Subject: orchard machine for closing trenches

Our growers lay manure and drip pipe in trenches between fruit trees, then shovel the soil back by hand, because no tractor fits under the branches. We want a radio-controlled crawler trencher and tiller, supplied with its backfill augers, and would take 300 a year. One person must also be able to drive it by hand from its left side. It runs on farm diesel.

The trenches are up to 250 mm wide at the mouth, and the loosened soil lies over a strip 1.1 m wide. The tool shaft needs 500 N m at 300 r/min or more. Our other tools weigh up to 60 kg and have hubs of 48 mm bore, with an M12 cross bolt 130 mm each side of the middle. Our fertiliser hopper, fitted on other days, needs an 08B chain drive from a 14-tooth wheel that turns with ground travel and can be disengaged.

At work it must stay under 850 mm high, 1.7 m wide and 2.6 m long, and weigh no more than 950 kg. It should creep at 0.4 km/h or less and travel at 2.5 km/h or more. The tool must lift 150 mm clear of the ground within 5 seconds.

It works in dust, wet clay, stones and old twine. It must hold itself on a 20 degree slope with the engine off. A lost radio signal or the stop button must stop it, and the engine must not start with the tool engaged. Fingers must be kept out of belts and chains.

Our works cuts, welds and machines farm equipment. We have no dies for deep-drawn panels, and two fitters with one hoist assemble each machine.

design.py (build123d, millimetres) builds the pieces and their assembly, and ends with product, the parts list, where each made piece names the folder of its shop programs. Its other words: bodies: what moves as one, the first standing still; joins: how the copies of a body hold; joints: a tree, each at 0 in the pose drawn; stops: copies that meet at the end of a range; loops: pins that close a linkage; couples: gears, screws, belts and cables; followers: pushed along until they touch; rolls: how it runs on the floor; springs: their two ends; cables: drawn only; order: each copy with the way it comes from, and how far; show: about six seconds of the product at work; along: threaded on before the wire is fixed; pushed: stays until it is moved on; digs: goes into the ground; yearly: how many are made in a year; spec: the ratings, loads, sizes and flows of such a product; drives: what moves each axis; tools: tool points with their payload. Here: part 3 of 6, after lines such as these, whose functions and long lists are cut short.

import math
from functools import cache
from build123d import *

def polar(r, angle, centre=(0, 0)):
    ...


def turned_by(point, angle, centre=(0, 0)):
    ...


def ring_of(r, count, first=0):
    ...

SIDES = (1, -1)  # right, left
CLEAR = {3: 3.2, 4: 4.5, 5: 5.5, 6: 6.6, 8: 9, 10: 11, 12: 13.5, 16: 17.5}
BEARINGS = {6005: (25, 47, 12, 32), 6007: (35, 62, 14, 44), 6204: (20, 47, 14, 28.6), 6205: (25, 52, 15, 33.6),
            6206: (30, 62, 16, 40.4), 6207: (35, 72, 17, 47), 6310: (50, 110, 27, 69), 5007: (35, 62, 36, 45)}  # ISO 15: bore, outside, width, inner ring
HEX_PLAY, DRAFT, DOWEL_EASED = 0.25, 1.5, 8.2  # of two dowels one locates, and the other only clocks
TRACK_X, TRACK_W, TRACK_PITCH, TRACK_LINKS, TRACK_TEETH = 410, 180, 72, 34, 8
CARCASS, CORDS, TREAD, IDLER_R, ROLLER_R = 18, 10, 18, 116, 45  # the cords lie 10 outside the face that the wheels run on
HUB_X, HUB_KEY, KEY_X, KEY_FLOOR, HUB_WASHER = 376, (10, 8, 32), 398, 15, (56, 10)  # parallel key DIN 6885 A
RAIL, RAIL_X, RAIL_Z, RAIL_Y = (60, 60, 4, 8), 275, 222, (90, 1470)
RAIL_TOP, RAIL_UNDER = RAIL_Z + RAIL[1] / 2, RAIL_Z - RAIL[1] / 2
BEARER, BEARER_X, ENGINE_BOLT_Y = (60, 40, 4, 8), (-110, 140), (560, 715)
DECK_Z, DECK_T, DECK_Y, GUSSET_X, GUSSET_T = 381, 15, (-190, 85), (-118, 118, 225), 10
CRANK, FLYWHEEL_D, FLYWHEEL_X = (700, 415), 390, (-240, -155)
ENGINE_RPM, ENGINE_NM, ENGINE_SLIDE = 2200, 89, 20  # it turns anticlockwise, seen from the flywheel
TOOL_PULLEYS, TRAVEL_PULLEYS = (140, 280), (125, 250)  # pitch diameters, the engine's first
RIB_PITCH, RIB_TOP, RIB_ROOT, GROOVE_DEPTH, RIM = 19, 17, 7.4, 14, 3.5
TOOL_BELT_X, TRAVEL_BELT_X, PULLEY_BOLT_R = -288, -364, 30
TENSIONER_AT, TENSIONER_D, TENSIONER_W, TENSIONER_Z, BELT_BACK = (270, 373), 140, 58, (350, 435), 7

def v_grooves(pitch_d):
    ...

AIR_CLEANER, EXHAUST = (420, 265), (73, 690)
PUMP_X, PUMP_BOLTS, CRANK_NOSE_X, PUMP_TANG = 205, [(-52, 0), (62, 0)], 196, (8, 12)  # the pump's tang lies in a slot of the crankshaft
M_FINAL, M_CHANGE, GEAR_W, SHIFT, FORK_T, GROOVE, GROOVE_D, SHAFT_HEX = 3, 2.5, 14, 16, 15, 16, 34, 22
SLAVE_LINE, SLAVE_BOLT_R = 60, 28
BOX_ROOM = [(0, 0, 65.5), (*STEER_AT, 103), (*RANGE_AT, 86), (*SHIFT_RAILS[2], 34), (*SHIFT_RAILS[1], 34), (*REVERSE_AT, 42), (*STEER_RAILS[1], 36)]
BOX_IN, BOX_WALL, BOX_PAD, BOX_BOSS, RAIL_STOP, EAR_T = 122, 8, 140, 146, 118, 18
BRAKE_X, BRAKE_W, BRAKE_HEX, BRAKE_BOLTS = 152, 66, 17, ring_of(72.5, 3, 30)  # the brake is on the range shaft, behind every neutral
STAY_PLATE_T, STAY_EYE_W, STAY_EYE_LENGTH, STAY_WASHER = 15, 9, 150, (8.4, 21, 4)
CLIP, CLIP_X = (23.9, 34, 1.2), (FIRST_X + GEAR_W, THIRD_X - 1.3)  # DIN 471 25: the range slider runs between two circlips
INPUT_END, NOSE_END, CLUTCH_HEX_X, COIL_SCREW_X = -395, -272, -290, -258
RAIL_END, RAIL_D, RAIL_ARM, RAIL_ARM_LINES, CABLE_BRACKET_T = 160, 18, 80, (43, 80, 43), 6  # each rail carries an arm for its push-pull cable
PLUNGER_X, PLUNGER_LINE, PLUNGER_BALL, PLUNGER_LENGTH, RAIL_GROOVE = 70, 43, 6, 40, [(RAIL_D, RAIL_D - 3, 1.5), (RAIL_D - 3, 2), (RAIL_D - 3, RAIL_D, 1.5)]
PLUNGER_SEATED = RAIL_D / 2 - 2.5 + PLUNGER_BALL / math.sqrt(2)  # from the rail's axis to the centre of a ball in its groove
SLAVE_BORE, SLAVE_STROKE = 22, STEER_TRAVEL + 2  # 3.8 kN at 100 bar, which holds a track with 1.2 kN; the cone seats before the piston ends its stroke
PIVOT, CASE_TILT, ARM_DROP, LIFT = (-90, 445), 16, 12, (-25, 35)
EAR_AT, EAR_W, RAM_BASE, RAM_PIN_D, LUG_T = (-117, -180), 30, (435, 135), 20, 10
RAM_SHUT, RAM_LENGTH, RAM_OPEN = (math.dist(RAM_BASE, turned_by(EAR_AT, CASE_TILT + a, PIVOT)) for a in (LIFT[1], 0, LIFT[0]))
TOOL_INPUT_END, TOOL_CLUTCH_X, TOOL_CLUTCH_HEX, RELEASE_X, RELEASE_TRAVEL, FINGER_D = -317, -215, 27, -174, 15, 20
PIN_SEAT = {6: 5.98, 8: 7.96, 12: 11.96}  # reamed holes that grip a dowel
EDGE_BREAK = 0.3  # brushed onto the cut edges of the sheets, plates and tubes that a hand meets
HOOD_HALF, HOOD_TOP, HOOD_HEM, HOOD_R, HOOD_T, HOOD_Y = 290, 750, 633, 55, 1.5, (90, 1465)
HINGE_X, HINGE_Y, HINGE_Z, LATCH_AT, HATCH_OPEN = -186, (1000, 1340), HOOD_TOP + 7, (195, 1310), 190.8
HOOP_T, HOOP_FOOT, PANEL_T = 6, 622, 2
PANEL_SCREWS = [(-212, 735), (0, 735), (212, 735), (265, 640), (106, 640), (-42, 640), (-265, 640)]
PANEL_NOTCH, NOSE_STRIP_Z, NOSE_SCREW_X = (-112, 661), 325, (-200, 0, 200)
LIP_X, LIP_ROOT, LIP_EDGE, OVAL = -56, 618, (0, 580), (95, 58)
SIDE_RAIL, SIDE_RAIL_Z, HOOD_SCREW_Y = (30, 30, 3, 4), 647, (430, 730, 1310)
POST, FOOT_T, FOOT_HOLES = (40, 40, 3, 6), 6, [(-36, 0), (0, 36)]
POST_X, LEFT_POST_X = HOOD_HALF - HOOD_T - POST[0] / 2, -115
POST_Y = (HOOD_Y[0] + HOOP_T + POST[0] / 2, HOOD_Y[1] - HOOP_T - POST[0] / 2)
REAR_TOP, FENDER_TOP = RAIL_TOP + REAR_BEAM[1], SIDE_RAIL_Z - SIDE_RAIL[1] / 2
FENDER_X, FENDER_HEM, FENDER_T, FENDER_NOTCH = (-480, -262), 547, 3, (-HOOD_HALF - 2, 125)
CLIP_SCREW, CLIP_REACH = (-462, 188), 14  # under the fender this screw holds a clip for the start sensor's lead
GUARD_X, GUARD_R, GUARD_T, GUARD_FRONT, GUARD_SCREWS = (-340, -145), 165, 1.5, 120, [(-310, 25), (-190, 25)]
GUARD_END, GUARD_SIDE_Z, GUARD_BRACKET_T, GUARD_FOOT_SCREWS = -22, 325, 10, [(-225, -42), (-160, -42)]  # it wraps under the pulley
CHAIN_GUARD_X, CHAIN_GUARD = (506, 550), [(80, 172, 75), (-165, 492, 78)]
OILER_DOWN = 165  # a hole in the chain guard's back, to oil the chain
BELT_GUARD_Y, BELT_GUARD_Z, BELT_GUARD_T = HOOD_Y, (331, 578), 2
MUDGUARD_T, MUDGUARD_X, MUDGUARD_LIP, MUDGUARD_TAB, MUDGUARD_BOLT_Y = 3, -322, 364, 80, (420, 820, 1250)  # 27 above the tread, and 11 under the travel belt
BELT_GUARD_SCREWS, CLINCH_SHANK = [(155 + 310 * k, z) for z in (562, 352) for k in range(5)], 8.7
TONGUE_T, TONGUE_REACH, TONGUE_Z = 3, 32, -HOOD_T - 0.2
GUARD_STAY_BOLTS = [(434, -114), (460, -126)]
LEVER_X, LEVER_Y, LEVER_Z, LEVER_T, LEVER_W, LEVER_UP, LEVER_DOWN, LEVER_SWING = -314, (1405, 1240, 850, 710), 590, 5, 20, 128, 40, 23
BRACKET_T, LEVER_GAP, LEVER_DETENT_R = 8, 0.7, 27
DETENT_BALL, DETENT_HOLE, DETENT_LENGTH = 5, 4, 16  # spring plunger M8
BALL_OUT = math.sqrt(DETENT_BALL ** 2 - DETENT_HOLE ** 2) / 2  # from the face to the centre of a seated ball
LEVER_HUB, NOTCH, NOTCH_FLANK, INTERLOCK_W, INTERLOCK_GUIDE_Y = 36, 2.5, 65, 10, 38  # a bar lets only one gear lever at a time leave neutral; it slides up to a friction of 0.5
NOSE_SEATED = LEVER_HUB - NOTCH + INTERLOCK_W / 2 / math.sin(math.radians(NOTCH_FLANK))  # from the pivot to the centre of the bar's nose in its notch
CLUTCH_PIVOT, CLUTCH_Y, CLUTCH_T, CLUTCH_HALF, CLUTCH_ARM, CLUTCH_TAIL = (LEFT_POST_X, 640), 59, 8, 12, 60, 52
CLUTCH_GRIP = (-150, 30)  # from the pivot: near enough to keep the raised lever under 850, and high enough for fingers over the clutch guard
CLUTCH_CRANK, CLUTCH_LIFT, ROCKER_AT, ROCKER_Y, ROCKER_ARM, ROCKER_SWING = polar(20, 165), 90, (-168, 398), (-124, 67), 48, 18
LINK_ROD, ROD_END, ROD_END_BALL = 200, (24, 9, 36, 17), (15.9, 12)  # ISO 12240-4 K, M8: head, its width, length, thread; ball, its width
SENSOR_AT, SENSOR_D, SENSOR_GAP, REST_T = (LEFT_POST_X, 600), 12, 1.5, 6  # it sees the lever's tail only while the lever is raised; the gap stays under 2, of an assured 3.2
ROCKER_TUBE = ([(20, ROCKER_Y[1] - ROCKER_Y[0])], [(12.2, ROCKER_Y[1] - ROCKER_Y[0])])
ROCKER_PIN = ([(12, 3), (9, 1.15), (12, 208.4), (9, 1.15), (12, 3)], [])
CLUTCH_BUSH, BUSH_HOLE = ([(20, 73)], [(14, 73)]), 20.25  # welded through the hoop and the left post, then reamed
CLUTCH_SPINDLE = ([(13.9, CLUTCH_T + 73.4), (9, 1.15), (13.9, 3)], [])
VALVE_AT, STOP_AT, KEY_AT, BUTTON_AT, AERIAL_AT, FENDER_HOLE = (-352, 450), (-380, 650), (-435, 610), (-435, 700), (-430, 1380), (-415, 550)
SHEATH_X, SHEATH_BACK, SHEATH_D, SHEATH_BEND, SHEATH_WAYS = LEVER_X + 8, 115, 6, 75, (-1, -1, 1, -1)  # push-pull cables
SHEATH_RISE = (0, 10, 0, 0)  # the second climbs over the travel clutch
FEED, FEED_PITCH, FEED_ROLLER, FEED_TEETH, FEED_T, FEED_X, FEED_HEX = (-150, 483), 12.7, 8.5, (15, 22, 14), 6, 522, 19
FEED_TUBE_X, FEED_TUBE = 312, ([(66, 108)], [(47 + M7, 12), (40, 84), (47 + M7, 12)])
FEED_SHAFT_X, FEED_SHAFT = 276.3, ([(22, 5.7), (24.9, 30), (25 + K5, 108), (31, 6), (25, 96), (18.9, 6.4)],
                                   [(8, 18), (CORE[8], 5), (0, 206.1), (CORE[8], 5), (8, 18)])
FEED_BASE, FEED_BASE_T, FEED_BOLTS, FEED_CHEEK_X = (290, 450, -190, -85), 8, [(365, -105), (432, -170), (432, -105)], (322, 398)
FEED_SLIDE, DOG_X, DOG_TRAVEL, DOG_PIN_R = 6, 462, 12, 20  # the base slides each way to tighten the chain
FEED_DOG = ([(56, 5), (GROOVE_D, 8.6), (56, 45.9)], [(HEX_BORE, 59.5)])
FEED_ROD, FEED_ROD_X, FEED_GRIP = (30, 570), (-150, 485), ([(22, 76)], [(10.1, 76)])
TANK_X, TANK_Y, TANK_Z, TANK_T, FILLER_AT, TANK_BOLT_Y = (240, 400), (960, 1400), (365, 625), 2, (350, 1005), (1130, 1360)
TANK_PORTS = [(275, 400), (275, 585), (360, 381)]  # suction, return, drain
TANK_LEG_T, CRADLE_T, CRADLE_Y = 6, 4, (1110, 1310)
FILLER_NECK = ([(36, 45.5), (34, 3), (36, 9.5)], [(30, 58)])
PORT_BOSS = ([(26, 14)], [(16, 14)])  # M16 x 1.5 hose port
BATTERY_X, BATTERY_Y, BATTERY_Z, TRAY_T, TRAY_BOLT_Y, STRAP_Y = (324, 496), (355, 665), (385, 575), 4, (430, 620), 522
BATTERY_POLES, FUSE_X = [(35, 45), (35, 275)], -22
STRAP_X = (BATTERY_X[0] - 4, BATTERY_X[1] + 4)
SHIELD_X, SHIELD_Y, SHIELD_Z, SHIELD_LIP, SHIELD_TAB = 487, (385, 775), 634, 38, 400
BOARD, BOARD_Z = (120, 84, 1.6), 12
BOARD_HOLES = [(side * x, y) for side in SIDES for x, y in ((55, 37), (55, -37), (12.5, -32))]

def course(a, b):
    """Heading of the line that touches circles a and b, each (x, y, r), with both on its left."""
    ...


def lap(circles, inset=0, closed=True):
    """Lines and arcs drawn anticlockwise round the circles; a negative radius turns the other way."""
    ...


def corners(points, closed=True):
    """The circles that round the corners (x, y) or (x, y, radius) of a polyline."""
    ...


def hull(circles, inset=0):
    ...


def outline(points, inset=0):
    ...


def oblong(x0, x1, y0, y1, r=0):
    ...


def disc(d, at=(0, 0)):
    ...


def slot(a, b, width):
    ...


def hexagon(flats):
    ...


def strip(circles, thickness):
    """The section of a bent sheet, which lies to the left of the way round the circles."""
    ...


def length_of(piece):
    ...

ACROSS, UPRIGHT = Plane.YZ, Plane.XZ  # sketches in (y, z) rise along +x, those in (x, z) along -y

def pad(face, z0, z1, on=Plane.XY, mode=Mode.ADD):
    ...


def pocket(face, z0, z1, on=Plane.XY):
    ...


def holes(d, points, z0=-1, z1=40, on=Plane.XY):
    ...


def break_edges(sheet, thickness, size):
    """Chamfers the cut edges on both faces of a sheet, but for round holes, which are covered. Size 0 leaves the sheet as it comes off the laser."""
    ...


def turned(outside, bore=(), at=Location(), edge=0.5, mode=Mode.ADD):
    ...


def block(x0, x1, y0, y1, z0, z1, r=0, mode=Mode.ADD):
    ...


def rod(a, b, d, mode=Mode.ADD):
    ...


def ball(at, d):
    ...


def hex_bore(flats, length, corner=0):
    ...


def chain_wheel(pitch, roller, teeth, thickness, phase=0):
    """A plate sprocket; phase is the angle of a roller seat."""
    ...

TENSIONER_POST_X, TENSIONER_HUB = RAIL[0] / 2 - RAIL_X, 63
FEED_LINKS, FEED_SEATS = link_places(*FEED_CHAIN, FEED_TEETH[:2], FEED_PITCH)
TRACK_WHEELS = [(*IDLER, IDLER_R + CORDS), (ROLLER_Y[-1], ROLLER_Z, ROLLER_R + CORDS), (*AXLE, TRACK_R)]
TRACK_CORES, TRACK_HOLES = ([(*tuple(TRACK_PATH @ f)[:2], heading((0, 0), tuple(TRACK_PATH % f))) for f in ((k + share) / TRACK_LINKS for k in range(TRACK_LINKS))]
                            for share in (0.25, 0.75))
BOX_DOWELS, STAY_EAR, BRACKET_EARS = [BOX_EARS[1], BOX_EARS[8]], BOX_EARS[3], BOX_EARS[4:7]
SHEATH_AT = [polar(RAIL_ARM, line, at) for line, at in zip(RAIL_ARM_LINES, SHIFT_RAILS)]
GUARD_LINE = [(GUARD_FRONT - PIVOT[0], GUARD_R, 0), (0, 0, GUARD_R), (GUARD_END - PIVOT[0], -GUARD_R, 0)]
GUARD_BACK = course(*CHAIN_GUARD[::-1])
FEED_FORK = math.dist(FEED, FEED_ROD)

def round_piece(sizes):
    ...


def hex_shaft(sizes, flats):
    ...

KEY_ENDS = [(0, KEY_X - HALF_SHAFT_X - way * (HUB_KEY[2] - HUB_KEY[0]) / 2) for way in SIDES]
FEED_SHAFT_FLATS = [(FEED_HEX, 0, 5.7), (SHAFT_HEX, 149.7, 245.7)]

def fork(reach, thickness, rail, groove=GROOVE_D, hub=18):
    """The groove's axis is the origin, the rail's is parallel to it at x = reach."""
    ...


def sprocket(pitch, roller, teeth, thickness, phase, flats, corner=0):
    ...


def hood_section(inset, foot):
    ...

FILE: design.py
def make_latch_tongue():
    with BuildPart() as p:
        pad(slot((0, 0), (TONGUE_REACH - 9, 0), 18), 0, TONGUE_T)
        block(-4.1, 4.1, -4.1, 4.1, 0, TONGUE_T, mode=Mode.SUBTRACT)
    return p.part


def make_rear_panel(edge=EDGE_BREAK):
    """In (x, z); its lip is bent out toward the tool."""
    fold = [(LIP_EDGE[0] - HOOD_Y[0], LIP_EDGE[1]), (0, LIP_ROOT, 2 * PANEL_T), (0, LIP_ROOT + 10)]
    lip = Plane(origin=(0, 0, 0), x_dir=(0, 0, -1), z_dir=(1, 0, 0))
    with BuildPart() as p:
        pad(outline([*hood_section(0, LIP_ROOT + 10)[:3], (-HOOD_HALF, HOOD_HEM + 1), (PANEL_NOTCH[0], HOOD_HEM + 1), (*PANEL_NOTCH, 3),
                     (LIP_X, PANEL_NOTCH[1], 3), (LIP_X, LIP_ROOT + 10)]), 0, PANEL_T)
        pad(strip(corners(fold, False), PANEL_T), LIP_X, HOOD_HALF, lip)
        pocket(slot(*[(EXHAUST[0] + way * (OVAL[0] - OVAL[1]) / 2, EXHAUST[1]) for way in SIDES], OVAL[1]), -1, 5)
        holes(CLEAR[6], PANEL_SCREWS, -1, 5)
        holes(BUSH_HOLE + 8, [CLUTCH_PIVOT], -1, 5)
        break_edges(p.part, PANEL_T, edge)
    return p.part


NOSE_SCREWS = [(x, NOSE_STRIP_Z) for x in NOSE_SCREW_X]


def make_front_panel(edge=EDGE_BREAK):
    """Closes the nose down to the front beam; its vents keep fingers out"""
    with BuildPart() as p:
        pad(outline(hood_section(0, RAIL_TOP + 3)), 0, PANEL_T)
        pocket([slot((x, low), (x, high), 8) for x in range(-210, 211, 28) for low, high in ((665, 714), (500, 600), (370, 470))], 0, PANEL_T)
        holes(CLEAR[6], PANEL_SCREWS + NOSE_SCREWS)
        break_edges(p.part, PANEL_T, edge)
    return p.part


def make_nose_strip():
    with BuildPart() as p:
        block(-POST_X - 10, POST_X + 10, NOSE_STRIP_Z - 15, NOSE_STRIP_Z + 15, 0, HOOP_T, 4)
        holes(6, NOSE_SCREWS)
    return p.part


LEVER_SLOT = (FENDER_TOP - LEVER_Z) * math.tan(math.radians(LEVER_SWING)) + LEVER_W / 2 / math.cos(math.radians(LEVER_SWING))
VALVE_BOLTS = [(VALVE_AT[0], VALVE_AT[1] + way * 88) for way in SIDES]


def make_fender(edge=EDGE_BREAK):
    r, (rear, nose) = 2 * FENDER_T, HOOD_Y
    with BuildPart() as p:
        pad(strip(corners([(FENDER_X[1], FENDER_TOP), (FENDER_X[0], FENDER_TOP, r), (FENDER_X[0], FENDER_HEM)], False), FENDER_T), 10 - nose, -rear - 10, UPRIGHT)
        pad(strip(corners([(rear + 20, FENDER_TOP), (rear, FENDER_TOP, r), (rear, FENDER_HEM)], False), FENDER_T), FENDER_X[0] + 8, GUARD_X[0] - 5, ACROSS)
        pad(strip(corners([(nose, FENDER_HEM), (nose, FENDER_TOP, r), (nose - 20, FENDER_TOP)], False), FENDER_T), FENDER_X[0] + 8, -HOOD_HALF - 2, ACROSS)
        block(GUARD_X[0] - 5, FENDER_NOTCH[0], rear, FENDER_NOTCH[1], 620, 640, mode=Mode.SUBTRACT)
        block(-POST_X - POST[0] / 2, 0, POST_Y[1] - POST[0] / 2 - 1, HOOD_Y[1], 620, 640, mode=Mode.SUBTRACT)
        pocket([oblong(LEVER_X - LEVER_T - 1, LEVER_X + 0.6, y - LEVER_SLOT, y + LEVER_SLOT) for y in LEVER_Y], 620, 640)
        holes(CLEAR[8], VALVE_BOLTS, 620, 640)
        block(VALVE_AT[0] - 27, VALVE_AT[0] + 27, VALVE_AT[1] - 55, VALVE_AT[1] + 55, 620, 640, 10, Mode.SUBTRACT)
        holes(22.4, [STOP_AT, KEY_AT, BUTTON_AT, AERIAL_AT], 620, 640)
        holes(12, [FENDER_HOLE], 620, 640)
        holes(CLINCH_SHANK, BELT_GUARD_SCREWS[:5], FENDER_X[0] - 1, FENDER_X[0] + 5, ACROSS)
        holes(CLEAR[6], [CLIP_SCREW], 620, 640)
        break_edges(p.part, FENDER_T, edge)
    return p.part


def make_belt_guard(edge=EDGE_BREAK):
    """Closes the operator's side over the flywheel and both belts, and both ends"""
    t, x, (rear, nose), (low, high) = BELT_GUARD_T, FENDER_X[0] - BELT_GUARD_T, BELT_GUARD_Y, BELT_GUARD_Z
    inner, bent = -HOOD_HALF - 2, lambda *points: strip(corners(points, False), t)
    with BuildPart() as p:
        pad(oblong(rear + 8, nose - 8, low, high), x, x + t, ACROSS)
        pad(bent((x, rear + 10), (x, rear, 2 * t), (GUARD_X[0] - 3, rear)), low, FENDER_HEM - 2)
        pad(bent((inner, nose), (x, nose, 2 * t), (x, nose - 10)), low, FENDER_HEM - 2)
        holes(CLEAR[6], BELT_GUARD_SCREWS, x - 1, x + 5, ACROSS)
        break_edges(p.part, t, edge)
    return p.part


def make_mudguard(edge=EDGE_BREAK):
    """The floor between the left track and the belts; three legs hold it to the rail, and its lip carries the belt guard's lower edge"""
    t, x, z, rail = MUDGUARD_T, FENDER_X[0], BELT_GUARD_Z[0], -RAIL_X - RAIL[0] / 2
    rear, nose, bent = BELT_GUARD_Y[0] + 4.5, BELT_GUARD_Y[1] - 4.5, lambda *points: strip(corners(points, False), t)
    with BuildPart() as p:
        pad(bent((x, MUDGUARD_LIP), (x, z, 2 * t), (MUDGUARD_X, z)), -nose, -rear, UPRIGHT)
        for y in MUDGUARD_BOLT_Y:
            pad(bent((MUDGUARD_X - 10, z), (rail - t, z, t), (rail - t, RAIL_Z - 18)), -y - MUDGUARD_TAB / 2, -y + MUDGUARD_TAB / 2, UPRIGHT)
        block(GUARD_X[0] - 3, rail, 0, GUARD_FRONT + 4, z, z + t, 3, Mode.SUBTRACT)
        holes(CLEAR[8], [(y, RAIL_Z) for y in MUDGUARD_BOLT_Y], rail - 5, rail + 1, ACROSS)
        holes(CLINCH_SHANK, BELT_GUARD_SCREWS[5:], x - 1, x + 5, ACROSS)
        break_edges(p.part, t, edge)
    return p.part


def make_guard_bracket():
    x, rear, front = LEFT_POST_X - POST[0] / 2, POST_Y[0] - POST[0] / 2, POST_Y[0] + POST[0] / 2
    with BuildPart() as p:
        pad(outline([(x, rear), (x, front), (-332, front, 8), (-332, 5, 8), (-165, 5, 10), (-165, rear - 25, 20)]), 0, GUARD_BRACKET_T)
        holes(6, GUARD_SCREWS)
    return p.part


def make_guard_foot():
    """Welded to the left gusset; carries the underside of the clutch guard"""
    x, y = GUSSET_X[0] - GUSSET_T / 2, GUARD_FOOT_SCREWS[0][1]
    with BuildPart() as p:
        pad(outline([(x, y - 18), (x, y + 22), (-240, y + 16, 8), (-240, y - 16, 8)]), 0, GUARD_BRACKET_T)
        holes(6, GUARD_FOOT_SCREWS)
    return p.part


def make_clutch_guard(edge=EDGE_BREAK):
    with BuildPart() as p:
        pad(strip(GUARD_LINE, GUARD_T), GUARD_X[0] + GUARD_T, GUARD_X[1])
        holes(CLEAR[6], [(y - PIVOT[0], x) for x, y in GUARD_SCREWS], -170, -160, UPRIGHT)
        holes(CLEAR[6], [(y - PIVOT[0], x) for x, y in GUARD_FOOT_SCREWS], 160, 170, UPRIGHT)
        break_edges(p.part, GUARD_T, edge)
    return p.part


def make_clutch_guard_side(edge=EDGE_BREAK):
    with BuildPart() as p:
        pad(hull([*GUARD_LINE, (GUARD_LINE[0][0] - 10, GUARD_SIDE_Z + 10 - PIVOT[1], 10)]), 0, GUARD_T)
        break_edges(p.part, GUARD_T, edge)
    return p.part


def make_chain_guard(edge=EDGE_BREAK):
    low, high = CHAIN_GUARD
    ends = [(*polar(low[2], way - 90, low), 0) for way in (course(low, high), GUARD_BACK)]
    with BuildPart() as p:
        pad(strip([ends[0], high, ends[1]], GUARD_T), 0, CHAIN_GUARD_X[1] - CHAIN_GUARD_X[0] - GUARD_T)
        holes(8, [(0, 22)], -1, GUARD_T + 1, Plane(origin=(*polar(OILER_DOWN, GUARD_BACK, GUARD_TANGENT), 0), x_dir=(*polar(1, GUARD_BACK + 180), 0), z_dir=(*polar(1, GUARD_BACK + 90), 0)))
        break_edges(p.part, GUARD_T, edge)
    return p.part


def make_chain_guard_side(edge=EDGE_BREAK):
    with BuildPart() as p:
        pad(hull(CHAIN_GUARD), 0, GUARD_T)
        break_edges(p.part, GUARD_T, edge)
    return p.part


def make_guard_stay():
    with BuildPart() as p:
        pad(outline([(420, -120, 5), (455, -140, 20), (492, -205, 15), (535, -205, 4), (535, -183, 4), (505, -183, 10), (470, -116, 15), (428, -100, 5)]), 0, 4)
        holes(CLEAR[6], GUARD_STAY_BOLTS)
    return p.part


GUARD_TANGENT = polar(CHAIN_GUARD[1][2], GUARD_BACK - 90, CHAIN_GUARD[1])


def make_guard_lug():
    """Its upper edge meets the underside of the deck."""
    top = (DECK_Z - DECK_T - 6 * math.cos(math.radians(GUARD_BACK)) - GUARD_TANGENT[1]) / -math.sin(math.radians(GUARD_BACK))
    with BuildPart() as p:
        pad(outline([(418, -140, 6), (476, -140, 6), (476, top), (418, top)]), 0, 6)
        holes(6, GUARD_STAY_BOLTS)
    return p.part


# ---- Controls
LEVER_DETENTS = [polar(LEVER_DETENT_R, 90 + k * LEVER_SWING) for k in (-1, 0, 1)]
TWIN_PITCH = LEVER_Y[0] - LEVER_Y[1]


def make_lever():
    root = (LEVER_HUB - NOTCH, 0)
    with BuildPart() as p:
        pad(outline([(-LEVER_W / 2, -LEVER_DOWN - 10, 9), (LEVER_W / 2, -LEVER_DOWN - 10, 9), (LEVER_W / 2, 60), (5, LEVER_UP - 20), (5, LEVER_UP),
                     (-5, LEVER_UP), (-5, LEVER_UP - 20), (-LEVER_W / 2, 60)]), 0, LEVER_T)
        pad(disc(2 * LEVER_HUB), 0, LEVER_T)
        notch = outline([(*root, 3), polar(12, -NOTCH_FLANK, root), polar(12, NOTCH_FLANK, root)])
        pocket([Rot(0, 0, turn) * notch for turn in (0, 180)], 0, LEVER_T)
        holes(DETENT_HOLE, LEVER_DETENTS)
        holes(8.3, [(0, 0)])
        holes(6.2, [(0, -LEVER_DOWN)])
    return p.part


def lever_plate(*levers):
    """Carries each lever's pivot, its detent and, at its tail, the lug of its cable; the origin is the last pivot."""
    top, pivots = FENDER_TOP - FENDER_T - LEVER_Z, [LEVER_Y[k] - LEVER_Y[levers[-1]] for k in levers]
    with BuildPart() as p:
        for k, y in zip(levers, pivots):
            tail, way = [turned_by((SHEATH_BACK, up), SHEATH_RISE[k], (0, -LEVER_DOWN)) for up in (10, 40)], SHEATH_WAYS[k]
            shape = [(-46, -14, 6), (70, -14, 30), *tail, (38, top), (-38, top), (-46, 14)]
            pad(outline([(y + way * u, v, *r) for u, v, *r in shape][::way]), 0, BRACKET_T)
        if len(pivots) > 1:
            block(pivots[1], pivots[0], -14, 14, 0, BRACKET_T)
        holes(8.3, [(y, 0) for y in pivots])
        holes(8, [(y, LEVER_DETENT_R) for y in pivots])
    return p.part


def make_range_bracket():
    return lever_plate(2)


def make_throttle_bracket():
    return lever_plate(3)


def make_twin_bracket():
    return lever_plate(0, 1)


def make_interlock_bar():
    """From the second lever's pivot; one nose lies in that lever's notch, the other just clears the first lever's hub"""
    with BuildPart() as p:
        pad(slot((NOSE_SEATED + 0.05, 0), (TWIN_PITCH - LEVER_HUB - INTERLOCK_W / 2 - 0.25, 0), INTERLOCK_W), 0, LEVER_T)
    return p.part


def make_interlock_guide():
    with BuildPart() as p:
        pad(outline([(0, -12), (0, 12), (-12, 12, 3), (-12, -12, 3)]), 0, 6)
        block(-LEVER_T - LEVER_GAP - 0.3, 0, -INTERLOCK_W / 2 - 0.25, INTERLOCK_W / 2 + 0.25, 0, 6, mode=Mode.SUBTRACT)
    return p.part


def make_cable_lug():
    top = LEVER_DOWN - 15
    with BuildPart() as p:
        pad(hull([(11, top, 0), (-11, top, 0), (0, 0, 9)]), 0, 6)
        holes(SHEATH_D + 0.5, [(0, 0)])
    return p.part


def make_cable_bracket():
    """On three bolts of the gearbox; holds each sheath in line with its rail's arm"""
    with BuildPart() as p:
        pad(hull([(*BRACKET_EARS[0], 12), (*SHEATH_AT[2], 12), (*SHEATH_AT[1], 12), (*BRACKET_EARS[-1], 12)]), 0, CABLE_BRACKET_T)
        pocket(hull(BOX_ROOM, -BOX_WALL - 1), 0, CABLE_BRACKET_T)
        holes(CLEAR[8], BRACKET_EARS)
        holes(SHEATH_D + 0.5, SHEATH_AT)
    return p.part


def make_clutch_lever():
    """Cranked upward to its handle, which stands on its rear face"""
    (x, y), half = CLUTCH_GRIP, CLUTCH_HALF
    with BuildPart() as p:
        pad(outline([(-CLUTCH_ARM, -half, 40), (CLUTCH_TAIL, -half, 5), (CLUTCH_TAIL, half, 5), (CLUTCH_CRANK[0], half + 6, 40),
                     (x - 15, y + 17, 14), (x - 15, y - 14, 14)]), 0, CLUTCH_T)
        holes(CLUTCH_BUSH[1][0][0], [(0, 0)])
        holes(8, [CLUTCH_CRANK])
    return p.part


def make_clutch_spindle():
    return round_piece(CLUTCH_SPINDLE)


def make_clutch_rest():
    """Welded to the left post; the lever lies on it while the clutch is in, and its tail strikes its side when it is out"""
    post, top = POST_Y[0] - POST[0] / 2, CLUTCH_PIVOT[1] - CLUTCH_HALF
    with BuildPart() as p:
        pad(outline([(CLUTCH_Y, top, 2), (CLUTCH_Y, top - 38, 4), (post, top - 46), (post, HOOP_FOOT - 2), (post - 12, HOOP_FOOT - 2), (post - 18, top)]), 0, REST_T)
    return p.part


CLUTCH_HANDLE = ([(16, 100)], [])


def make_clutch_handle():
    return round_piece(CLUTCH_HANDLE)


def make_clutch_bush():
    return round_piece(CLUTCH_BUSH)


def rocker_arm(end, r, thickness=6):
    pad(hull([(0, 0, 14), (*end, r)]), 0, thickness)
    holes(20.3, [(0, 0)])


def make_rocker_arm():
    with BuildPart() as p:
        rocker_arm((ROCKER_ARM, 0), 11, CLUTCH_T)
        holes(8, [(ROCKER_ARM, 0)])
    return p.part


def make_release_finger():
    with BuildPart() as p:
        head = (RELEASE_X + FINGER_D / 2 + 0.2 - ROCKER_AT[0], PIVOT[1] - ROCKER_AT[1])
        rocker_arm(head, 3)
        pad(disc(FINGER_D, head), 0, 6)
    return p.part


def make_rocker_tube():
    with BuildPart() as p:
        turned(*ROCKER_TUBE, edge=0.1)
    return p.part


def make_rocker_pin():
    return round_piece(ROCKER_PIN)


def make_rocker_lug():
    foot = DECK_Z - ROCKER_AT[1]
    with BuildPart() as p:
        pad(hull([(-18, foot, 0), (18, foot, 0), (0, 0, 14)]), 0, 8)
        holes(12.3, [(0, 0)])
    return p.part


# ---- Ground drive for the fertilizer feed
def make_feed_base():
    with BuildPart() as p:
        block(*FEED_BASE, 0, FEED_BASE_T, 6)
        pocket([slot((x, y - FEED_SLIDE), (x, y + FEED_SLIDE), CLEAR[10]) for x, y in FEED_BOLTS], 0, FEED_BASE_T)
    return p.part


def make_feed_cheek():
    foot = DECK_Z + FEED_BASE_T - FEED[1]
    with BuildPart() as p:
        pad(outline([(-38, foot), (55, foot), (38, -12), (-38, -12)]), 0, 8)
        holes(FEED_TUBE[0][0][0] + 0.2, [(0, 0)])
    return p.part


def make_feed_web():
    foot = DECK_Z + FEED_BASE_T - FEED[1]
    with BuildPart() as p:
        pad(outline([(0, foot), (48, foot), (12, -30), (0, -30)]), 0, 6)
    return p.part


def make_feed_tube():
    return round_piece(FEED_TUBE)


def make_feed_shaft():
    return hex_shaft(FEED_SHAFT, FEED_SHAFT_FLATS)


def make_axle_sprocket():
    return sprocket(FEED_PITCH, FEED_ROLLER, FEED_TEETH[0], FEED_T, FEED_SEATS[0], FEED_HEX)


def make_hopper_sprocket():
    return sprocket(FEED_PITCH, FEED_ROLLER, FEED_TEETH[2], FEED_T, 0, FEED_HEX)


def make_dog_sprocket():
    with BuildPart() as p:
        chain_wheel(FEED_PITCH, FEED_ROLLER, FEED_TEETH[1], FEED_T, FEED_SEATS[1])
        holes(19, [(0, 0)])
        holes(9, ring_of(DOG_PIN_R + 0.2, 6))
    return p.part


def make_feed_dog():
    with BuildPart() as p:
        turned(*FEED_DOG)
        hex_bore(SHAFT_HEX, length_of(FEED_DOG))
        holes(PIN_SEAT[8], ring_of(DOG_PIN_R, 2), length_of(FEED_DOG) - 18, length_of(FEED_DOG))
    return p.part


def make_feed_fork():
    return fork(FEED_FORK, 8, 22.3)


def make_feed_grip():
    with BuildPart() as p:
        turned(*FEED_GRIP)
        holes(6, [(0, 30)], -20, 0, UPRIGHT)
    return p.part


def make_feed_rod():
    with BuildPart() as p:
        pad(disc(10), 0, FEED_ROD_X[1] - FEED_ROD_X[0])
    return p.part


def make_rod_guide():
    reach = POST_Y[0] - POST[0] / 2 - FEED_ROD[0]
    with BuildPart() as p:
        pad(hull([(reach, -18, 0), (reach, 10, 0), (0, 0, 13)]), 0, 6)
        holes(15, [(0, 0)])
    return p.part


# ---- Oil tank, battery carrier and control board
TANK_SECTION = [(TANK_X[0], TANK_Z[0]), (TANK_X[1], TANK_Z[0], 8), (TANK_X[1], TANK_Z[1]), (TANK_X[0], TANK_Z[1], 8)]
TANK_LENGTH = TANK_Y[1] - TANK_Y[0] - 2 * TANK_T


def make_tank_shell():
    """The floor and the outer wall."""
    with BuildPart() as p:
        pad(strip(corners([*TANK_SECTION[:2], (TANK_X[1], TANK_Z[1] - TANK_T)], False), TANK_T), 0, TANK_LENGTH)
    return p.part


def make_tank_top():
    """The top and the inner wall."""
    with BuildPart() as p:
        pad(strip(corners([*TANK_SECTION[2:], (TANK_X[0], TANK_Z[0] + TANK_T)], False), TANK_T), 0, TANK_LENGTH)
        holes(30, [(FILLER_AT[0], TANK_Y[1] - TANK_T - FILLER_AT[1])], -TANK_Z[1], TANK_T - TANK_Z[1], UPRIGHT)
    return p.part


def make_tank_end(ports=()):
    with BuildPart() as p:
        pad(outline(TANK_SECTION), 0, TANK_T)
        if ports:
            holes(18, ports)
    return p.part


def make_tank_port_end():
    return make_tank_end(TANK_PORTS)


def make_port_boss():
    return round_piece(PORT_BOSS)


def make_filler_neck():
    return round_piece(FILLER_NECK)


def make_tank_leg(edge=EDGE_BREAK):
    with BuildPart() as p:
        pad(outline([(TANK_BOLT_Y[0] - 25, RAIL_Z - 20, 8), (TANK_BOLT_Y[1] + 25, RAIL_Z - 20, 8), (TANK_BOLT_Y[1] + 25, TANK_Z[0]),
                     (TANK_Y[0] + 40, TANK_Z[0]), (TANK_Y[0] + 40, TANK_Z[0] - 25, 8)]), 0, TANK_LEG_T)
        block(CRADLE_Y[0] + 30, CRADLE_Y[1] - 30, RAIL_TOP + 10, TANK_Z[0] - 35, 0, TANK_LEG_T, 20, Mode.SUBTRACT)
        pocket([oblong(y - CRADLE_T - 0.2, y + 0.2, (RAIL_TOP + TANK_Z[0]) / 2, TANK_Z[0]) for y in CRADLE_Y], 0, TANK_LEG_T)
        holes(CLEAR[8], [(y, RAIL_Z) for y in TANK_BOLT_Y])
        break_edges(p.part, TANK_LEG_T, edge)
    return p.part


def make_tank_cradle():
    """Halved into the leg; carries the floor from wall to wall and stands on the rail"""
    leg = RAIL_X + RAIL[0] / 2
    with BuildPart() as p:
        pad(outline([(TANK_X[0], TANK_Z[0]), (RAIL_X - 22, RAIL_TOP), (leg + 20, RAIL_TOP, 6), (TANK_X[1] - 8, TANK_Z[0] - 15, 6), (TANK_X[1] - 8, TANK_Z[0])]), 0, CRADLE_T)
        block(leg - 0.2, leg + TANK_LEG_T + 0.2, RAIL_TOP, (RAIL_TOP + TANK_Z[0]) / 2 + 0.3, 0, CRADLE_T, mode=Mode.SUBTRACT)
    return p.part


def make_battery_tray(edge=EDGE_BREAK):
    x = RAIL_X + RAIL[0] / 2
    with BuildPart() as p:
        pad(strip(corners([(STRAP_X[1] + 8, BATTERY_Z[0]), (x, BATTERY_Z[0], 9), (x, RAIL_Z - 16)], False), TRAY_T), -BATTERY_Y[1] - 7, 7 - BATTERY_Y[0], UPRIGHT)
        holes(CLEAR[8], [(y, RAIL_Z) for y in TRAY_BOLT_Y], 300, 315, ACROSS)
        holes(CLEAR[6], [(x, STRAP_Y) for x in STRAP_X], 375, 390)
        break_edges(p.part, TRAY_T, edge)
    return p.part


def make_battery_stop():
    with BuildPart() as p:
        pad(outline([(BATTERY_X[0] + 10, 0), (BATTERY_X[1] - 10, 0), (BATTERY_X[1] - 10, 12, 4), (BATTERY_X[0] + 10, 12, 4)]), 0, 3)
    return p.part


def make_battery_strap():
    with BuildPart() as p:
        pad(slot(*[(x, 0) for x in STRAP_X], 22), 0, 4)
        holes(CLEAR[6], [(x, 0) for x in STRAP_X])
    return p.part


def make_battery_cover(edge=EDGE_BREAK):
    line = [(SHIELD_X, SHIELD_Z - SHIELD_LIP), (SHIELD_X, SHIELD_Z, 3), (HOOD_HALF + HOOD_T, SHIELD_Z, 1.5), (HOOD_HALF + HOOD_T, SIDE_RAIL_Z + 10)]
    tab = [(SHIELD_Y[0] + 10, SHIELD_Z), (SHIELD_Y[0] - 4, SHIELD_Z, 3), (SHIELD_Y[0] - 4, SHIELD_Z - SHIELD_LIP)]
    with BuildPart() as p:
        pad(strip(corners(line, False), HOOD_T), -SHIELD_Y[1], -SHIELD_Y[0], UPRIGHT)
        pad(strip(corners(tab, False), HOOD_T), SHIELD_TAB, SHIELD_X - 4, ACROSS)
        holes(CLEAR[6], [(y, SIDE_RAIL_Z) for y in HOOD_SCREW_Y[:2]], 285, 295, ACROSS)
        break_edges(p.part, HOOD_T, edge)
    return p.part

def make_control_board():
    with BuildPart() as p:
        block(-BOARD[0] / 2, BOARD[0] / 2, -BOARD[1] / 2, BOARD[1] / 2, 0, BOARD[2])
        holes(CLEAR[3], BOARD_HOLES)
    return p.part


# ---- Standard parts
HEAD = {6: (10, 4), 8: (13, 5.3), 10: (16, 6.4), 12: (18, 7.5), 16: (24, 10)}  # ISO 4017: flats, height
NUT = {6: 5.2, 8: 6.8, 10: 8.4, 12: 10.8, 16: 14.8}  # ISO 4032


@cache
def make_bolt(d, length):
    with BuildPart() as p:
        pad(hexagon(HEAD[d][0]), 0, HEAD[d][1])
        pad(disc(d), -length, 0)
    return p.part


@cache
def make_screw(d, length, head, height, key):
    """Cap, button and pan head screws."""
    with BuildPart() as p:
        turned([(d, length), (head, height)] if height >= d else [(d, length), (head, height / 3), (head, head / 2, height * 2 / 3)], at=Pos(0, 0, -length), edge=0.2)
        pocket(hexagon(key), height * 0.4, height)
    return p.part


@cache
def make_set_screw(length=10):
    with BuildPart() as p:
        pad(disc(6), -length, 0)
        pocket(hexagon(3), -3, 0)
    return p.part


def make_stud(d, length):
    with BuildPart() as p:
        pad(disc(d), -length, 0)
    return p.part


@cache
def make_nut(d, collar=0):
    with BuildPart() as p:
        pad(hexagon(HEAD[d][0]), 0, NUT[d])
        pad(disc(HEAD[d][0] - 1), 0, NUT[d] + collar)
        holes(d, [(0, 0)])
    return p.part


def make_thin_nut(d, flats):
    with BuildPart() as p:
        pad(hexagon(flats), 0, 4)
        holes(d, [(0, 0)])
    return p.part


def make_rod_end():
    """The eye's axis is y, the shank points to +z."""
    head, width, length, thread = ROD_END
    with BuildPart() as p:
        pad(disc(head), -width / 2, width / 2, UPRIGHT)
        turned([(8, 12.5, 6), (12.5, length - 21), (14, 6)], at=Pos(0, 0, 9))
        holes(8, [(0, 0)], length - thread, length)
        Sphere(ROD_END_BALL[0] / 2 + 0.03, mode=Mode.SUBTRACT)
    return p.part


def make_rod_end_ball():
    d, width = ROD_END_BALL
    with BuildPart() as p:
        Sphere(d / 2, rotation=(90, 0, 0))
        pad(disc(d + 2), -width / 2, width / 2, UPRIGHT, Mode.INTERSECT)
        holes(8.02, [(0, 0)], -d, d, UPRIGHT)
    return p.part


def make_lock_nut(d):
    return make_nut(d, 0.3 * d)


def make_clinch_nut():
    with BuildPart() as p:
        pad(disc(11), 0, 4)
        pad(disc(CLINCH_SHANK), -0.9, 0)
        holes(6, [(0, 0)])
    return p.part


def make_eye_bolt():
    """DIN 444; the eye's axis is z, the shank points to -y"""
    with BuildPart() as p:
        pad(disc(18), 0, STAY_EYE_W)
        rod((0, -6, STAY_EYE_W / 2), (0, -STAY_EYE_LENGTH, STAY_EYE_W / 2), 8)
        holes(8.1, [(0, 0)])
    return p.part


def make_detent_body():
    """The face that the ball works on is z = 0"""
    with BuildPart() as p:
        pad(disc(8), LEVER_GAP, LEVER_GAP + DETENT_LENGTH)
        holes(DETENT_BALL + 0.1, [(0, 0)], 0, 10)
        pocket(hexagon(4), DETENT_LENGTH - 2, DETENT_LENGTH + 1)
    return p.part


def make_detent_ball():
    with BuildPart() as p:
        ball((0, 0, BALL_OUT + 0.02), DETENT_BALL)
    return p.part


def make_plunger_body():
    """The origin is on the axis of its rail"""
    face = RAIL_D / 2 + 0.6
    with BuildPart() as p:
        pad(disc(10), face, face + PLUNGER_LENGTH)
        holes(PLUNGER_BALL + 0.1, [(0, 0)], face, face + 12)
        pocket(hexagon(5), face + PLUNGER_LENGTH - 4, face + PLUNGER_LENGTH)
    return p.part


def make_plunger_ball():
    with BuildPart() as p:
        ball((0, 0, PLUNGER_SEATED + 0.02), PLUNGER_BALL)
    return p.part


def make_circlip():
    bore, outside, thickness = CLIP
    with BuildPart() as p:
        pad(disc(outside - 4, (0.6, 0)), 0, thickness)
        pad(oblong(-outside / 2, -bore / 2 + 1, -6, 6, 2), 0, thickness)
        holes(bore, [(0, 0)])
        holes(2, [(-bore / 2 - 2.5, side * 3.5) for side in SIDES])
        block(-outside, 0, -1, 1, 0, thickness, mode=Mode.SUBTRACT)
    return p.part


def make_hub_key():
    with BuildPart() as p:
        pad(slot(*KEY_ENDS, HUB_KEY[0]), KEY_FLOOR, KEY_FLOOR + HUB_KEY[1], ACROSS)
    return p.part


def make_grease_nipple():
    with BuildPart() as p:
        pad(disc(6), -5.5, 0)
        pad(hexagon(7), 0, 3)
        pad(disc(4.5), 3, 6)
        ball((0, 0, 7.5), 6.5)
    return p.part


@cache
def make_ring(bore, outside, width):
    """Washers, seals, bearing rings, dowels and plugs."""
    with BuildPart() as p:
        turned([(outside, width)], [(bore, width)] if bore else [], edge=0.5 if width > 3 else 1)
    return p.part


def make_seal(bore, outside, width, lip=0.5):
    """As it is before fitting: ISO 6194 makes the outside 0.3 over its seat, and the lip is under its shaft."""
    return make_ring(max(bore - lip, 0), outside + 0.3, width)


def make_inner_ring(number):
    bore, outside, width, ring = BEARINGS[number]
    return make_ring(bore, ring, width)


def make_outer_ring(number):
    bore, outside, width, ring = BEARINGS[number]
    return make_ring(ring + 0.6, outside, width)


def make_e_clip(groove, outside, thickness):
    with BuildPart() as p:
        pad(disc(outside), 0, thickness)
        holes(groove, [(0, 0)])
        block(0, outside, -groove * 0.42, groove * 0.42, 0, thickness, mode=Mode.SUBTRACT)
    return p.part


def make_o_ring():
    with BuildPart() as p:
        Torus(8, 1.25)
    return p.part


def make_grommet(bore, hole, panel):
    with BuildPart() as p:
        turned([(hole + 2.4, 2), (hole, panel), (hole + 2.4, 2)], [(bore, panel + 4)], edge=0.3)
    return p.part


def make_knob(d=32, thread=0, bite=0.04):
    """Ball knob, DIN 319; the stem goes in from -z to the centre. The push-on kind bites on each side of its flat lever."""
    with BuildPart() as p:
        Sphere(d / 2)
        pocket(disc(thread) if thread else oblong(-5 + bite, 5 - bite, -LEVER_T / 2 + bite, LEVER_T / 2 - bite), -d, 0)
    return p.part


def make_grip():
    with BuildPart() as p:
        turned([(24, 85)], [(15.6, 80), (0, 5)], edge=1.5)
    return p.part


def make_track():
    """Rubber moulded round steel cores and cords: a tread bar and two guide lugs at each core, a hole between cores."""
    half, outer, inner = TRACK_W / 2, CORDS - CARCASS, CORDS
    frames, between = ([Pos(y, z) * Rot(0, 0, way) for y, z, way in places] for places in (TRACK_CORES, TRACK_HOLES))
    bar = outline([(-17, outer + 3), (-9, outer - TREAD), (9, outer - TREAD), (17, outer + 3)])
    lug = outline([(-14, inner - 3), (14, inner - 3), (7, inner + 20), (-7, inner + 20)])
    with BuildPart() as p:
        pad(hull(TRACK_WHEELS, outer), -half, half)
        pocket(hull(TRACK_WHEELS, inner), -half, half)
        pad([at * bar for at in frames[::2]], -half + 4, half - 26)
        pad([at * bar for at in frames[1::2]], -half + 26, half - 4)
        for side in SIDES:
            pad([at * lug for at in frames], *sorted((side * 14, side * 26)))
        pocket([at * oblong(-20, 20, outer - 1, inner + 6) for at in between], -13, 13)
    return p.part


def make_belt(wheels):
    """Three B-section ribs under one band; a wheel of negative radius runs on its back."""
    low, half = RIM - 11, RIB_TOP / 2 - 11 * (RIB_TOP - RIB_ROOT) / 2 / GROOVE_DEPTH
    ribs = [point for z in (-RIB_PITCH, 0, RIB_PITCH) for point in ((RIM + 1, z - RIB_TOP / 2), (RIM, z - RIB_TOP / 2), (low, z - half), (low, z + half), (RIM, z + RIB_TOP / 2), (RIM + 1, z + RIB_TOP / 2))]
    section = Face(Wire.make_polygon([(r, 0, z) for r, z in ribs + [(BELT_BACK, ribs[-1][1]), (BELT_BACK, ribs[0][1])]]))
    with BuildPart() as p:
        for start, end, after in zip(wheels, wheels[1:] + wheels, wheels[2:] + wheels):
            way, onward, hand = course(start, end), course(end, after), math.copysign(1, end[2])
            leave, meet = polar(start[2], way - 90, start), polar(end[2], way - 90, end)
            extrude(Pos(*leave) * Rot(0, 0, way - 90) * section, amount=math.dist(leave, meet), dir=(*polar(1, way), 0))
            revolve(Pos(*meet) * Rot(0, 0, way - 90) * section, Axis((*end[:2], 0), (0, 0, hand)), hand * (onward - way) % 360)
    return p.part


def make_chain(wheels, links, roller, gap, plate):
    with BuildPart() as p:
        for side in SIDES:
            pad(Face(Wire(lap(wheels, -roller * 0.65)), [Wire(lap(wheels, roller * 0.65))]), *sorted((side * gap / 2, side * (gap / 2 + plate))))
        pad([disc(roller, link) for link in links], -gap / 2, gap / 2)
    return p.part


# ---- Engine; the origin is on the crankshaft
def make_engine():
    foot = RAIL_UNDER + BEARER[1] - CRANK[1]
    with BuildPart() as p:
        pad(outline([(-270, -110, 20), (90, -110, 40), (150, -40, 60), (150, 130, 30), (-270, 130, 10)]), -135, 165, ACROSS)
        block(-78, 108, -225, 95, foot + 10, -100, 20)
        for x in BEARER_X:
            block(x - 34, x + 34, -220, 90, foot, foot + 20, 10)
            pocket([slot((x, y - CRANK[0] - ENGINE_SLIDE), (x, y - CRANK[0] + ENGINE_SLIDE), CLEAR[12]) for y in ENGINE_BOLT_Y], foot, foot + 20)
        pad(oblong(-60, 130, -85, 95, 30), 260, 400, UPRIGHT)
        pad(oblong(-70, 140, -95, 105, 20), 400, 490, UPRIGHT)
        pad(disc(150), -152, -135, ACROSS)
        holes(70.1, [(0, 0)], -160, 100, ACROSS)
        holes(30.2, [(0, 0)], 100, 165, ACROSS)
        rod((-130, -215, 75), (-60, -215, 75), 30)
        rod((-100, -275, -40), (-100, -430, -40), 76)  # starter
        rod((-100, -275, 20), (-100, -370, 20), 46)
        rod((-100, -260, -10), (-100, -285, -10), 100)
        rod((60, -445, 100), (60, -445, 160), 46)  # exhaust stub
        rod((135, -435, 80), (175, -435, 145), 46)  # intake stub
        ball((175, -435, 145), 50)
    return p.part


def make_engine_covers():
    """Gear cover with the injection pump, the stop solenoid and the pad of the oil pump."""
    with BuildPart() as p:
        pad(hull([(0, 0, 100), (-170, 50, 62), (-170, -30, 62)]), 165, 205, ACROSS)
        rod((185, -200, 40), (185, -310, 40), 38)
        rod((185, -150, 100), (185, -150, 128), 30)
        holes(32, [(0, 0)], 165, PUMP_X, ACROSS)
        holes(8, PUMP_BOLTS, PUMP_X - 15, PUMP_X, ACROSS)
    return p.part


def make_generator():
    """The stator, which faces the flywheel's magnets"""
    with BuildPart() as p:
        turned([(220, 17)], [(150, 17)], at=ACROSS.location * Pos(0, 0, -152), edge=2)
    return p.part


def make_regulator():
    with BuildPart() as p:
        pad(oblong(-258, -195, -85, -30, 5), -153, -135, ACROSS)
        pocket([oblong(y, y + 4, -85, -30) for y in range(-251, -200, 9)], -153, -148, ACROSS)
    return p.part


def make_rocker_cover():
    with BuildPart() as p:
        pad(oblong(-50, 120, -70, 85, 30), 490, 545, UPRIGHT)
        rod((35, -545, 10), (35, -557, 10), 22)
        rod((120, -520, 55), (150, -520, 55), 10)
        rod((150, -520, 60), (150, -520, 0), 8)
    return p.part


def make_radiator():
    with BuildPart() as p:
        block(-110, 190, -205, 95, 130, 285, 15)
        for side in (-205, 91):
            pocket([oblong(x, x + 8, side, side + 4) for x in range(-90, 175, 16)], 150, 265)
        rod((48, 32, 285), (48, 32, 298), 50)
    return p.part


def make_radiator_cap():
    with BuildPart() as p:
        turned([(70, 10), (70, 52, 6)], at=Pos(48, 32, 298))
    return p.part


def make_fuel_tank():
    with BuildPart() as p:
        pad(outline([(-130, 130, 20), (180, 130, 20), (180, 295, 50), (-130, 295, 50)]), -345, -100, UPRIGHT)
        turned([(60, 8), (80, 16)], at=Pos(25, 285, 295), edge=2)
    return p.part


def make_silencer():
    x, z = EXHAUST[0], EXHAUST[1] - CRANK[1]
    with BuildPart() as p:
        rod((60, -250, 225), (60, -530, 225), 130)
        rod((x, -520, z - 8), (x, HOOD_Y[0] + 10 - CRANK[0], z - 2), 38)
        rod((x, -550, z - 6), (x, HOOD_Y[0] - CRANK[0], z - 1.3), 32, Mode.SUBTRACT)
    return p.part


def make_air_cleaner():
    x, y, z = AIR_CLEANER[0], AIR_CLEANER[1] - CRANK[0], 380 - CRANK[1]
    with BuildPart() as p:
        turned([(104, 122, 10), (122, 68), (132, 10), (124, 92), (124, 104, 10), (48, 30), (126, 136, 8), (136, 10), (136, 74, 56), (74, 52, 6)], at=Pos(x, y, z))
        rod((x - 55, y, 145), (290, y, 145), 54)
        for way in SIDES:
            rod((x + way * 69, y, z + 45), (x + way * 69, y, z + 108), 6)
            rod((x + way * 58, y, z + 48), (x + way * 69, y, z + 48), 6.5)
    return p.part


def make_intake_pipe():
    y = AIR_CLEANER[1] - CRANK[0]
    with BuildPart() as p:
        rod((200, y, 145), (290, y, 145), 48)
        rod((280, y, 145), (290, y, 145), 72)
        pad(slot((y, 105), (y, 185), 22), 280, 290, ACROSS)
        pad([Pos(y, z) * hexagon(13) for z in (105, 185)], 274, 296, ACROSS)
    return p.part


def make_flywheel():
    x0, x1 = FLYWHEEL_X
    with BuildPart() as p:
        turned([(39.9, 8), (FLYWHEEL_D, x1 - x0), (70, 99.9 - x1), (30, CRANK_NOSE_X - 99.9)], at=Pos(0, 0, x0 - 8), edge=2)
        block(-20, 20, -PUMP_TANG[0] / 2 - 0.1, PUMP_TANG[0] / 2 + 0.1, CRANK_NOSE_X - PUMP_TANG[1] - 1, CRANK_NOSE_X, mode=Mode.SUBTRACT)
        pocket(Face(Wire.make_circle(150), [Wire.make_circle(80)]), x0, x0 + 45)
        holes(12, ring_of(PULLEY_BOLT_R, 3), x0, x0 + 25)
    return p.part


def make_oil_pump():
    with BuildPart() as p:
        pad(hull([(-10, 0, 34), (20, 0, 34)]), 0, 70)
        pad(slot((-50, 0), (60, 0), 26), 0, 12)
        pad(disc(31.95), -6, 0)
        holes(16.1, [(0, 0)], -6, 40)
        holes(CLEAR[8], PUMP_BOLTS)
    return p.part


def make_pump_shaft():
    nose = CRANK_NOSE_X - PUMP_X
    with BuildPart() as p:
        pad(disc(16), nose + 0.2, 39.8)
        block(-6.5, 6.5, -PUMP_TANG[0] / 2, PUMP_TANG[0] / 2, nose - PUMP_TANG[1], nose + 0.2)
    return p.part


def clutch_rim(pitch_d, centre, z0, z1, bore):
    first, d = centre - RIB_PITCH - RIB_TOP / 2, pitch_d + 2 * RIM
    turned([(d, first - z0), *v_grooves(pitch_d), (d, z1 - first - 2 * RIB_PITCH - RIB_TOP)], [(bore, z1 - z0)], at=Pos(0, 0, z0))


def make_tool_clutch():
    with BuildPart() as p:
        clutch_rim(TOOL_PULLEYS[1], TOOL_BELT_X, -322, -252, 240)
        turned([(60, 4), (242, 61), (230, 22), (230, 170, 15)], at=Pos(0, 0, TOOL_INPUT_END))
        pocket(hexagon(TOOL_CLUTCH_HEX + HEX_PLAY), TOOL_INPUT_END - 1, TOOL_CLUTCH_X)
        pocket(Face(Wire.make_circle(30.1), [Wire.make_circle(22)]), TOOL_CLUTCH_X - 5 - RELEASE_TRAVEL, TOOL_CLUTCH_X)
    return p.part


def make_release_bearing():
    with BuildPart() as p:
        turned([(60, 32), (84, 8), (52, 6), (42, FINGER_D + 0.4), (52, 4)], [(45, 22), (35, FINGER_D + 28.4)], at=Pos(0, 0, TOOL_CLUTCH_X - 5))
    return p.part


def make_tensioner_pulley():
    half = TENSIONER_W / 2
    with BuildPart() as p:
        turned([(TENSIONER_D, TENSIONER_W)], [(TENSIONER_D - 8, TENSIONER_W)], at=Pos(0, 0, -half))
        turned([(54, 15), (TENSIONER_D - 6, 6), (54, 15)], [(32.4, 36)], at=Pos(0, 0, -18))
    return p.part


def make_tensioner_hub():
    with BuildPart() as p:
        turned([(40, 1.8), (32, 36.4), (40, TENSIONER_HUB - 38.2)], [(16.2, TENSIONER_HUB)])
    return p.part


def make_travel_pulley():
    with BuildPart() as p:
        clutch_rim(TRAVEL_PULLEYS[1], TRAVEL_BELT_X, -398, -330, 220)
        turned([(222, 30)], [(60.1, 30)], at=Pos(0, 0, -360))
    return p.part


def make_travel_clutch():
    with BuildPart() as p:
        turned([(70, 35), (60, 30.4), (140, 39.9)], at=Pos(0, 0, INPUT_END - 0.3))
        pocket(hexagon(SHAFT_HEX + HEX_PLAY), INPUT_END - 1, CLUTCH_HEX_X)
    return p.part


def make_clutch_coil():
    with BuildPart() as p:
        turned([(136, 17), (100, 25)], [(40, 17), (70.1, 25)], at=Pos(0, 0, NOSE_END - 17))
        holes(6, [(0, COIL_SCREW_X)], -60, 0, UPRIGHT)
    return p.part


def make_brake_body():
    """Flange, dust ring and magnet; its springs clamp the rotor while the coil is off"""
    with BuildPart() as p:
        turned([(170, 8), (162, 14), (165, BRAKE_W - 22)], [(50, 8), (118, 13.4), (50, BRAKE_W - 21.4)])
        holes(CLEAR[8], BRAKE_BOLTS, 0, BRAKE_W)
    return p.part


def make_brake_rotor():
    with BuildPart() as p:
        turned([(44, 6.2), (115, 13), (44, 12)], at=Pos(0, 0, 2))
        hex_bore(BRAKE_HEX, 40)
    return p.part


# ---- Hydraulics
def make_ram_barrel():
    """Bore 50; lies along x from its pin."""
    stroke = RAM_OPEN - RAM_SHUT
    with BuildPart() as p:
        pad(hull([(0, 0, 22), (48, -20, 0), (48, 20, 0)]), -EAR_W / 2, EAR_W / 2)
        rod((45, 0, 0), (160 + stroke, 0, 0), 60)
        for x in (70, 135 + stroke):
            rod((x, 0, -25), (x, 0, -44), 24)
        rod((80, 0, 0), (120 + stroke, 0, 0), 50, Mode.SUBTRACT)
        rod((80, 0, 0), (170 + stroke, 0, 0), 28.1, Mode.SUBTRACT)
        holes(RAM_PIN_D, [(0, 0)], -20, 20)
    return p.part


def make_ram_rod():
    with BuildPart() as p:
        rod((80 - RAM_SHUT, 0, 0), (120 - RAM_SHUT, 0, 0), 49.9)
        rod((100 - RAM_SHUT, 0, 0), (-55, 0, 0), 28)
        pad(hull([(0, 0, 20), (-66, 20, 0), (-66, -20, 0)]), -26, 26)
        block(-50, 30, -30, 30, -16, 16, mode=Mode.SUBTRACT)
        holes(RAM_PIN_D, [(0, 0)], -30, 30)
    return p.part


def make_steering_cylinder():
    with BuildPart() as p:
        pad(hull([(-SLAVE_BOLT_R, 0, 9), (0, 0, 19), (SLAVE_BOLT_R, 0, 9), (0, 0, 19)]), 0, 8)
        turned([(33, 46), (18, 14)])
        holes(SLAVE_BORE, [(0, 0)], -1, SLAVE_STROKE + 16.1)
        holes(CLEAR[8], ring_of(SLAVE_BOLT_R, 2))
    return p.part


def make_steering_piston():
    with BuildPart() as p:
        turned([(6, 10), (SLAVE_BORE - 0.1, 16)], at=Pos(0, 0, SLAVE_STROKE - 10))
    return p.part


def make_valve():
    with BuildPart() as p:
        block(-30, 30, -100, 100, 0, 10, 8)
        block(-42, 42, -76, 76, 0, 52, 6)
        for y, top in ((-52, (-28, -66, 92)), (0, (-28, 0, 78)), (52, (-28, 50, 128))):
            rod((-42, y, 24), (-80, y, 24), 36)
            rod((-28, y, 48), top, 11)
        holes(CLEAR[8], [(0, y - VALVE_AT[1]) for x, y in VALVE_BOLTS])
    return p.part


def make_filler_cap():
    with BuildPart() as p:
        turned([(46, 20), (46, 74, 10), (74, 24), (74, 48, 14)], [(36.4, 4), (35.2, 2), (36.4, 10), (0, 52)], edge=1)
    return p.part


def make_breather():
    with BuildPart() as p:
        pad(disc(12), -6, 0)
        pad(hexagon(27), 0, 14)
        turned([(18, 10), (36, 22)], at=Pos(0, 0, 14), edge=2)
    return p.part


def make_hose_union():
    with BuildPart() as p:
        pad(disc(16), -12, 0)
        pad(hexagon(22), 0, 10)
        pad(disc(16), 10, 24)
        holes(10, [(0, 0)], -12, 24)
    return p.part


def make_oil_filter():
    with BuildPart() as p:
        pad(disc(16), -12, 0)
        pad(hexagon(22), 0, 10)
        turned([(45, 70), (16, 14)], at=Pos(0, 0, 10), edge=1.5)
        holes(10, [(0, 0)], -12, 94)
    return p.part


# ---- Electrics and fittings
def make_battery():
    w, l, h = (b - a for a, b in (BATTERY_X, BATTERY_Y, BATTERY_Z))
    with BuildPart() as p:
        block(3, w - 3, 3, l - 3, 0, h, 6)
        block(0, w, 0, l, 0, 14, 6)
        block(0, w, 0, l, h - 22, h, 6)
        for y in (20, 165):
            block(w - 5, w, y, y + 125, 30, h - 35, mode=Mode.SUBTRACT)
        pad([disc(18, at) for at in BATTERY_POLES], h, h + 18)
    return p.part


def make_battery_terminal():
    with BuildPart() as p:
        pad(hull([(0, 0, 14), (-26, 0, 7)]), 0, 12)
        pad(disc(6, (FUSE_X, 0)), 12, 34)
        holes(18, [(0, 0)])
        block(0, 15, -1, 1, 0, 12, mode=Mode.SUBTRACT)
    return p.part


def make_fuse():
    """Sits on the stud of the plus terminal"""
    with BuildPart() as p:
        block(-9, 9, -9, 9, 0, 12, 2)
        holes(6.4, [(0, 0)])
    return p.part


def make_sensor():
    """Its face is z = 0"""
    with BuildPart() as p:
        pad(disc(SENSOR_D), 0, 80)
    return p.part


def make_cable_clip():
    """Hangs under z = 0"""
    with BuildPart() as p:
        block(-7, CLIP_REACH, -6, 6, -1.6, 0)
        pad(disc(8, (CLIP_REACH, -4.2)), -6, 6, UPRIGHT)
        holes(4.2, [(CLIP_REACH, -4.2)], -7, 7, UPRIGHT)
        holes(CLEAR[6], [(0, 0)], -2, 1)
    return p.part


def make_hinge_leaf(moving):
    """A weld-on butt hinge about y; its leaves meet when the hatch is laid over."""
    z = HOOD_TOP - HINGE_Z
    with BuildPart() as p:
        if moving:
            pad(disc(12), -14.8, 14.8, UPRIGHT)
            pad(oblong(0, 40, z + HOOD_T, z + HOOD_T + 3), -14.8, 14.8, UPRIGHT)
            holes(6.1, [(0, 0)], -20, 20, UPRIGHT)
        else:
            pad(oblong(-34, -7, z, z + 3), -30, 30, UPRIGHT)
            for a in (-30, 15):
                pad(hull([(0, 0, 6), (-12, z + 3, 0), (-12, z, 0), (0, z, 0)]), a, a + 15, UPRIGHT)
            pad(disc(6), -20, 20, UPRIGHT)
    return p.part


def make_latch_body():
    with BuildPart() as p:
        turned([(18, 1.5), (16.4, HOOD_T), (28, 2)], [(12.1, HOOD_T + 3.5)], at=Pos(0, 0, -1.5), edge=0.3)
    return p.part
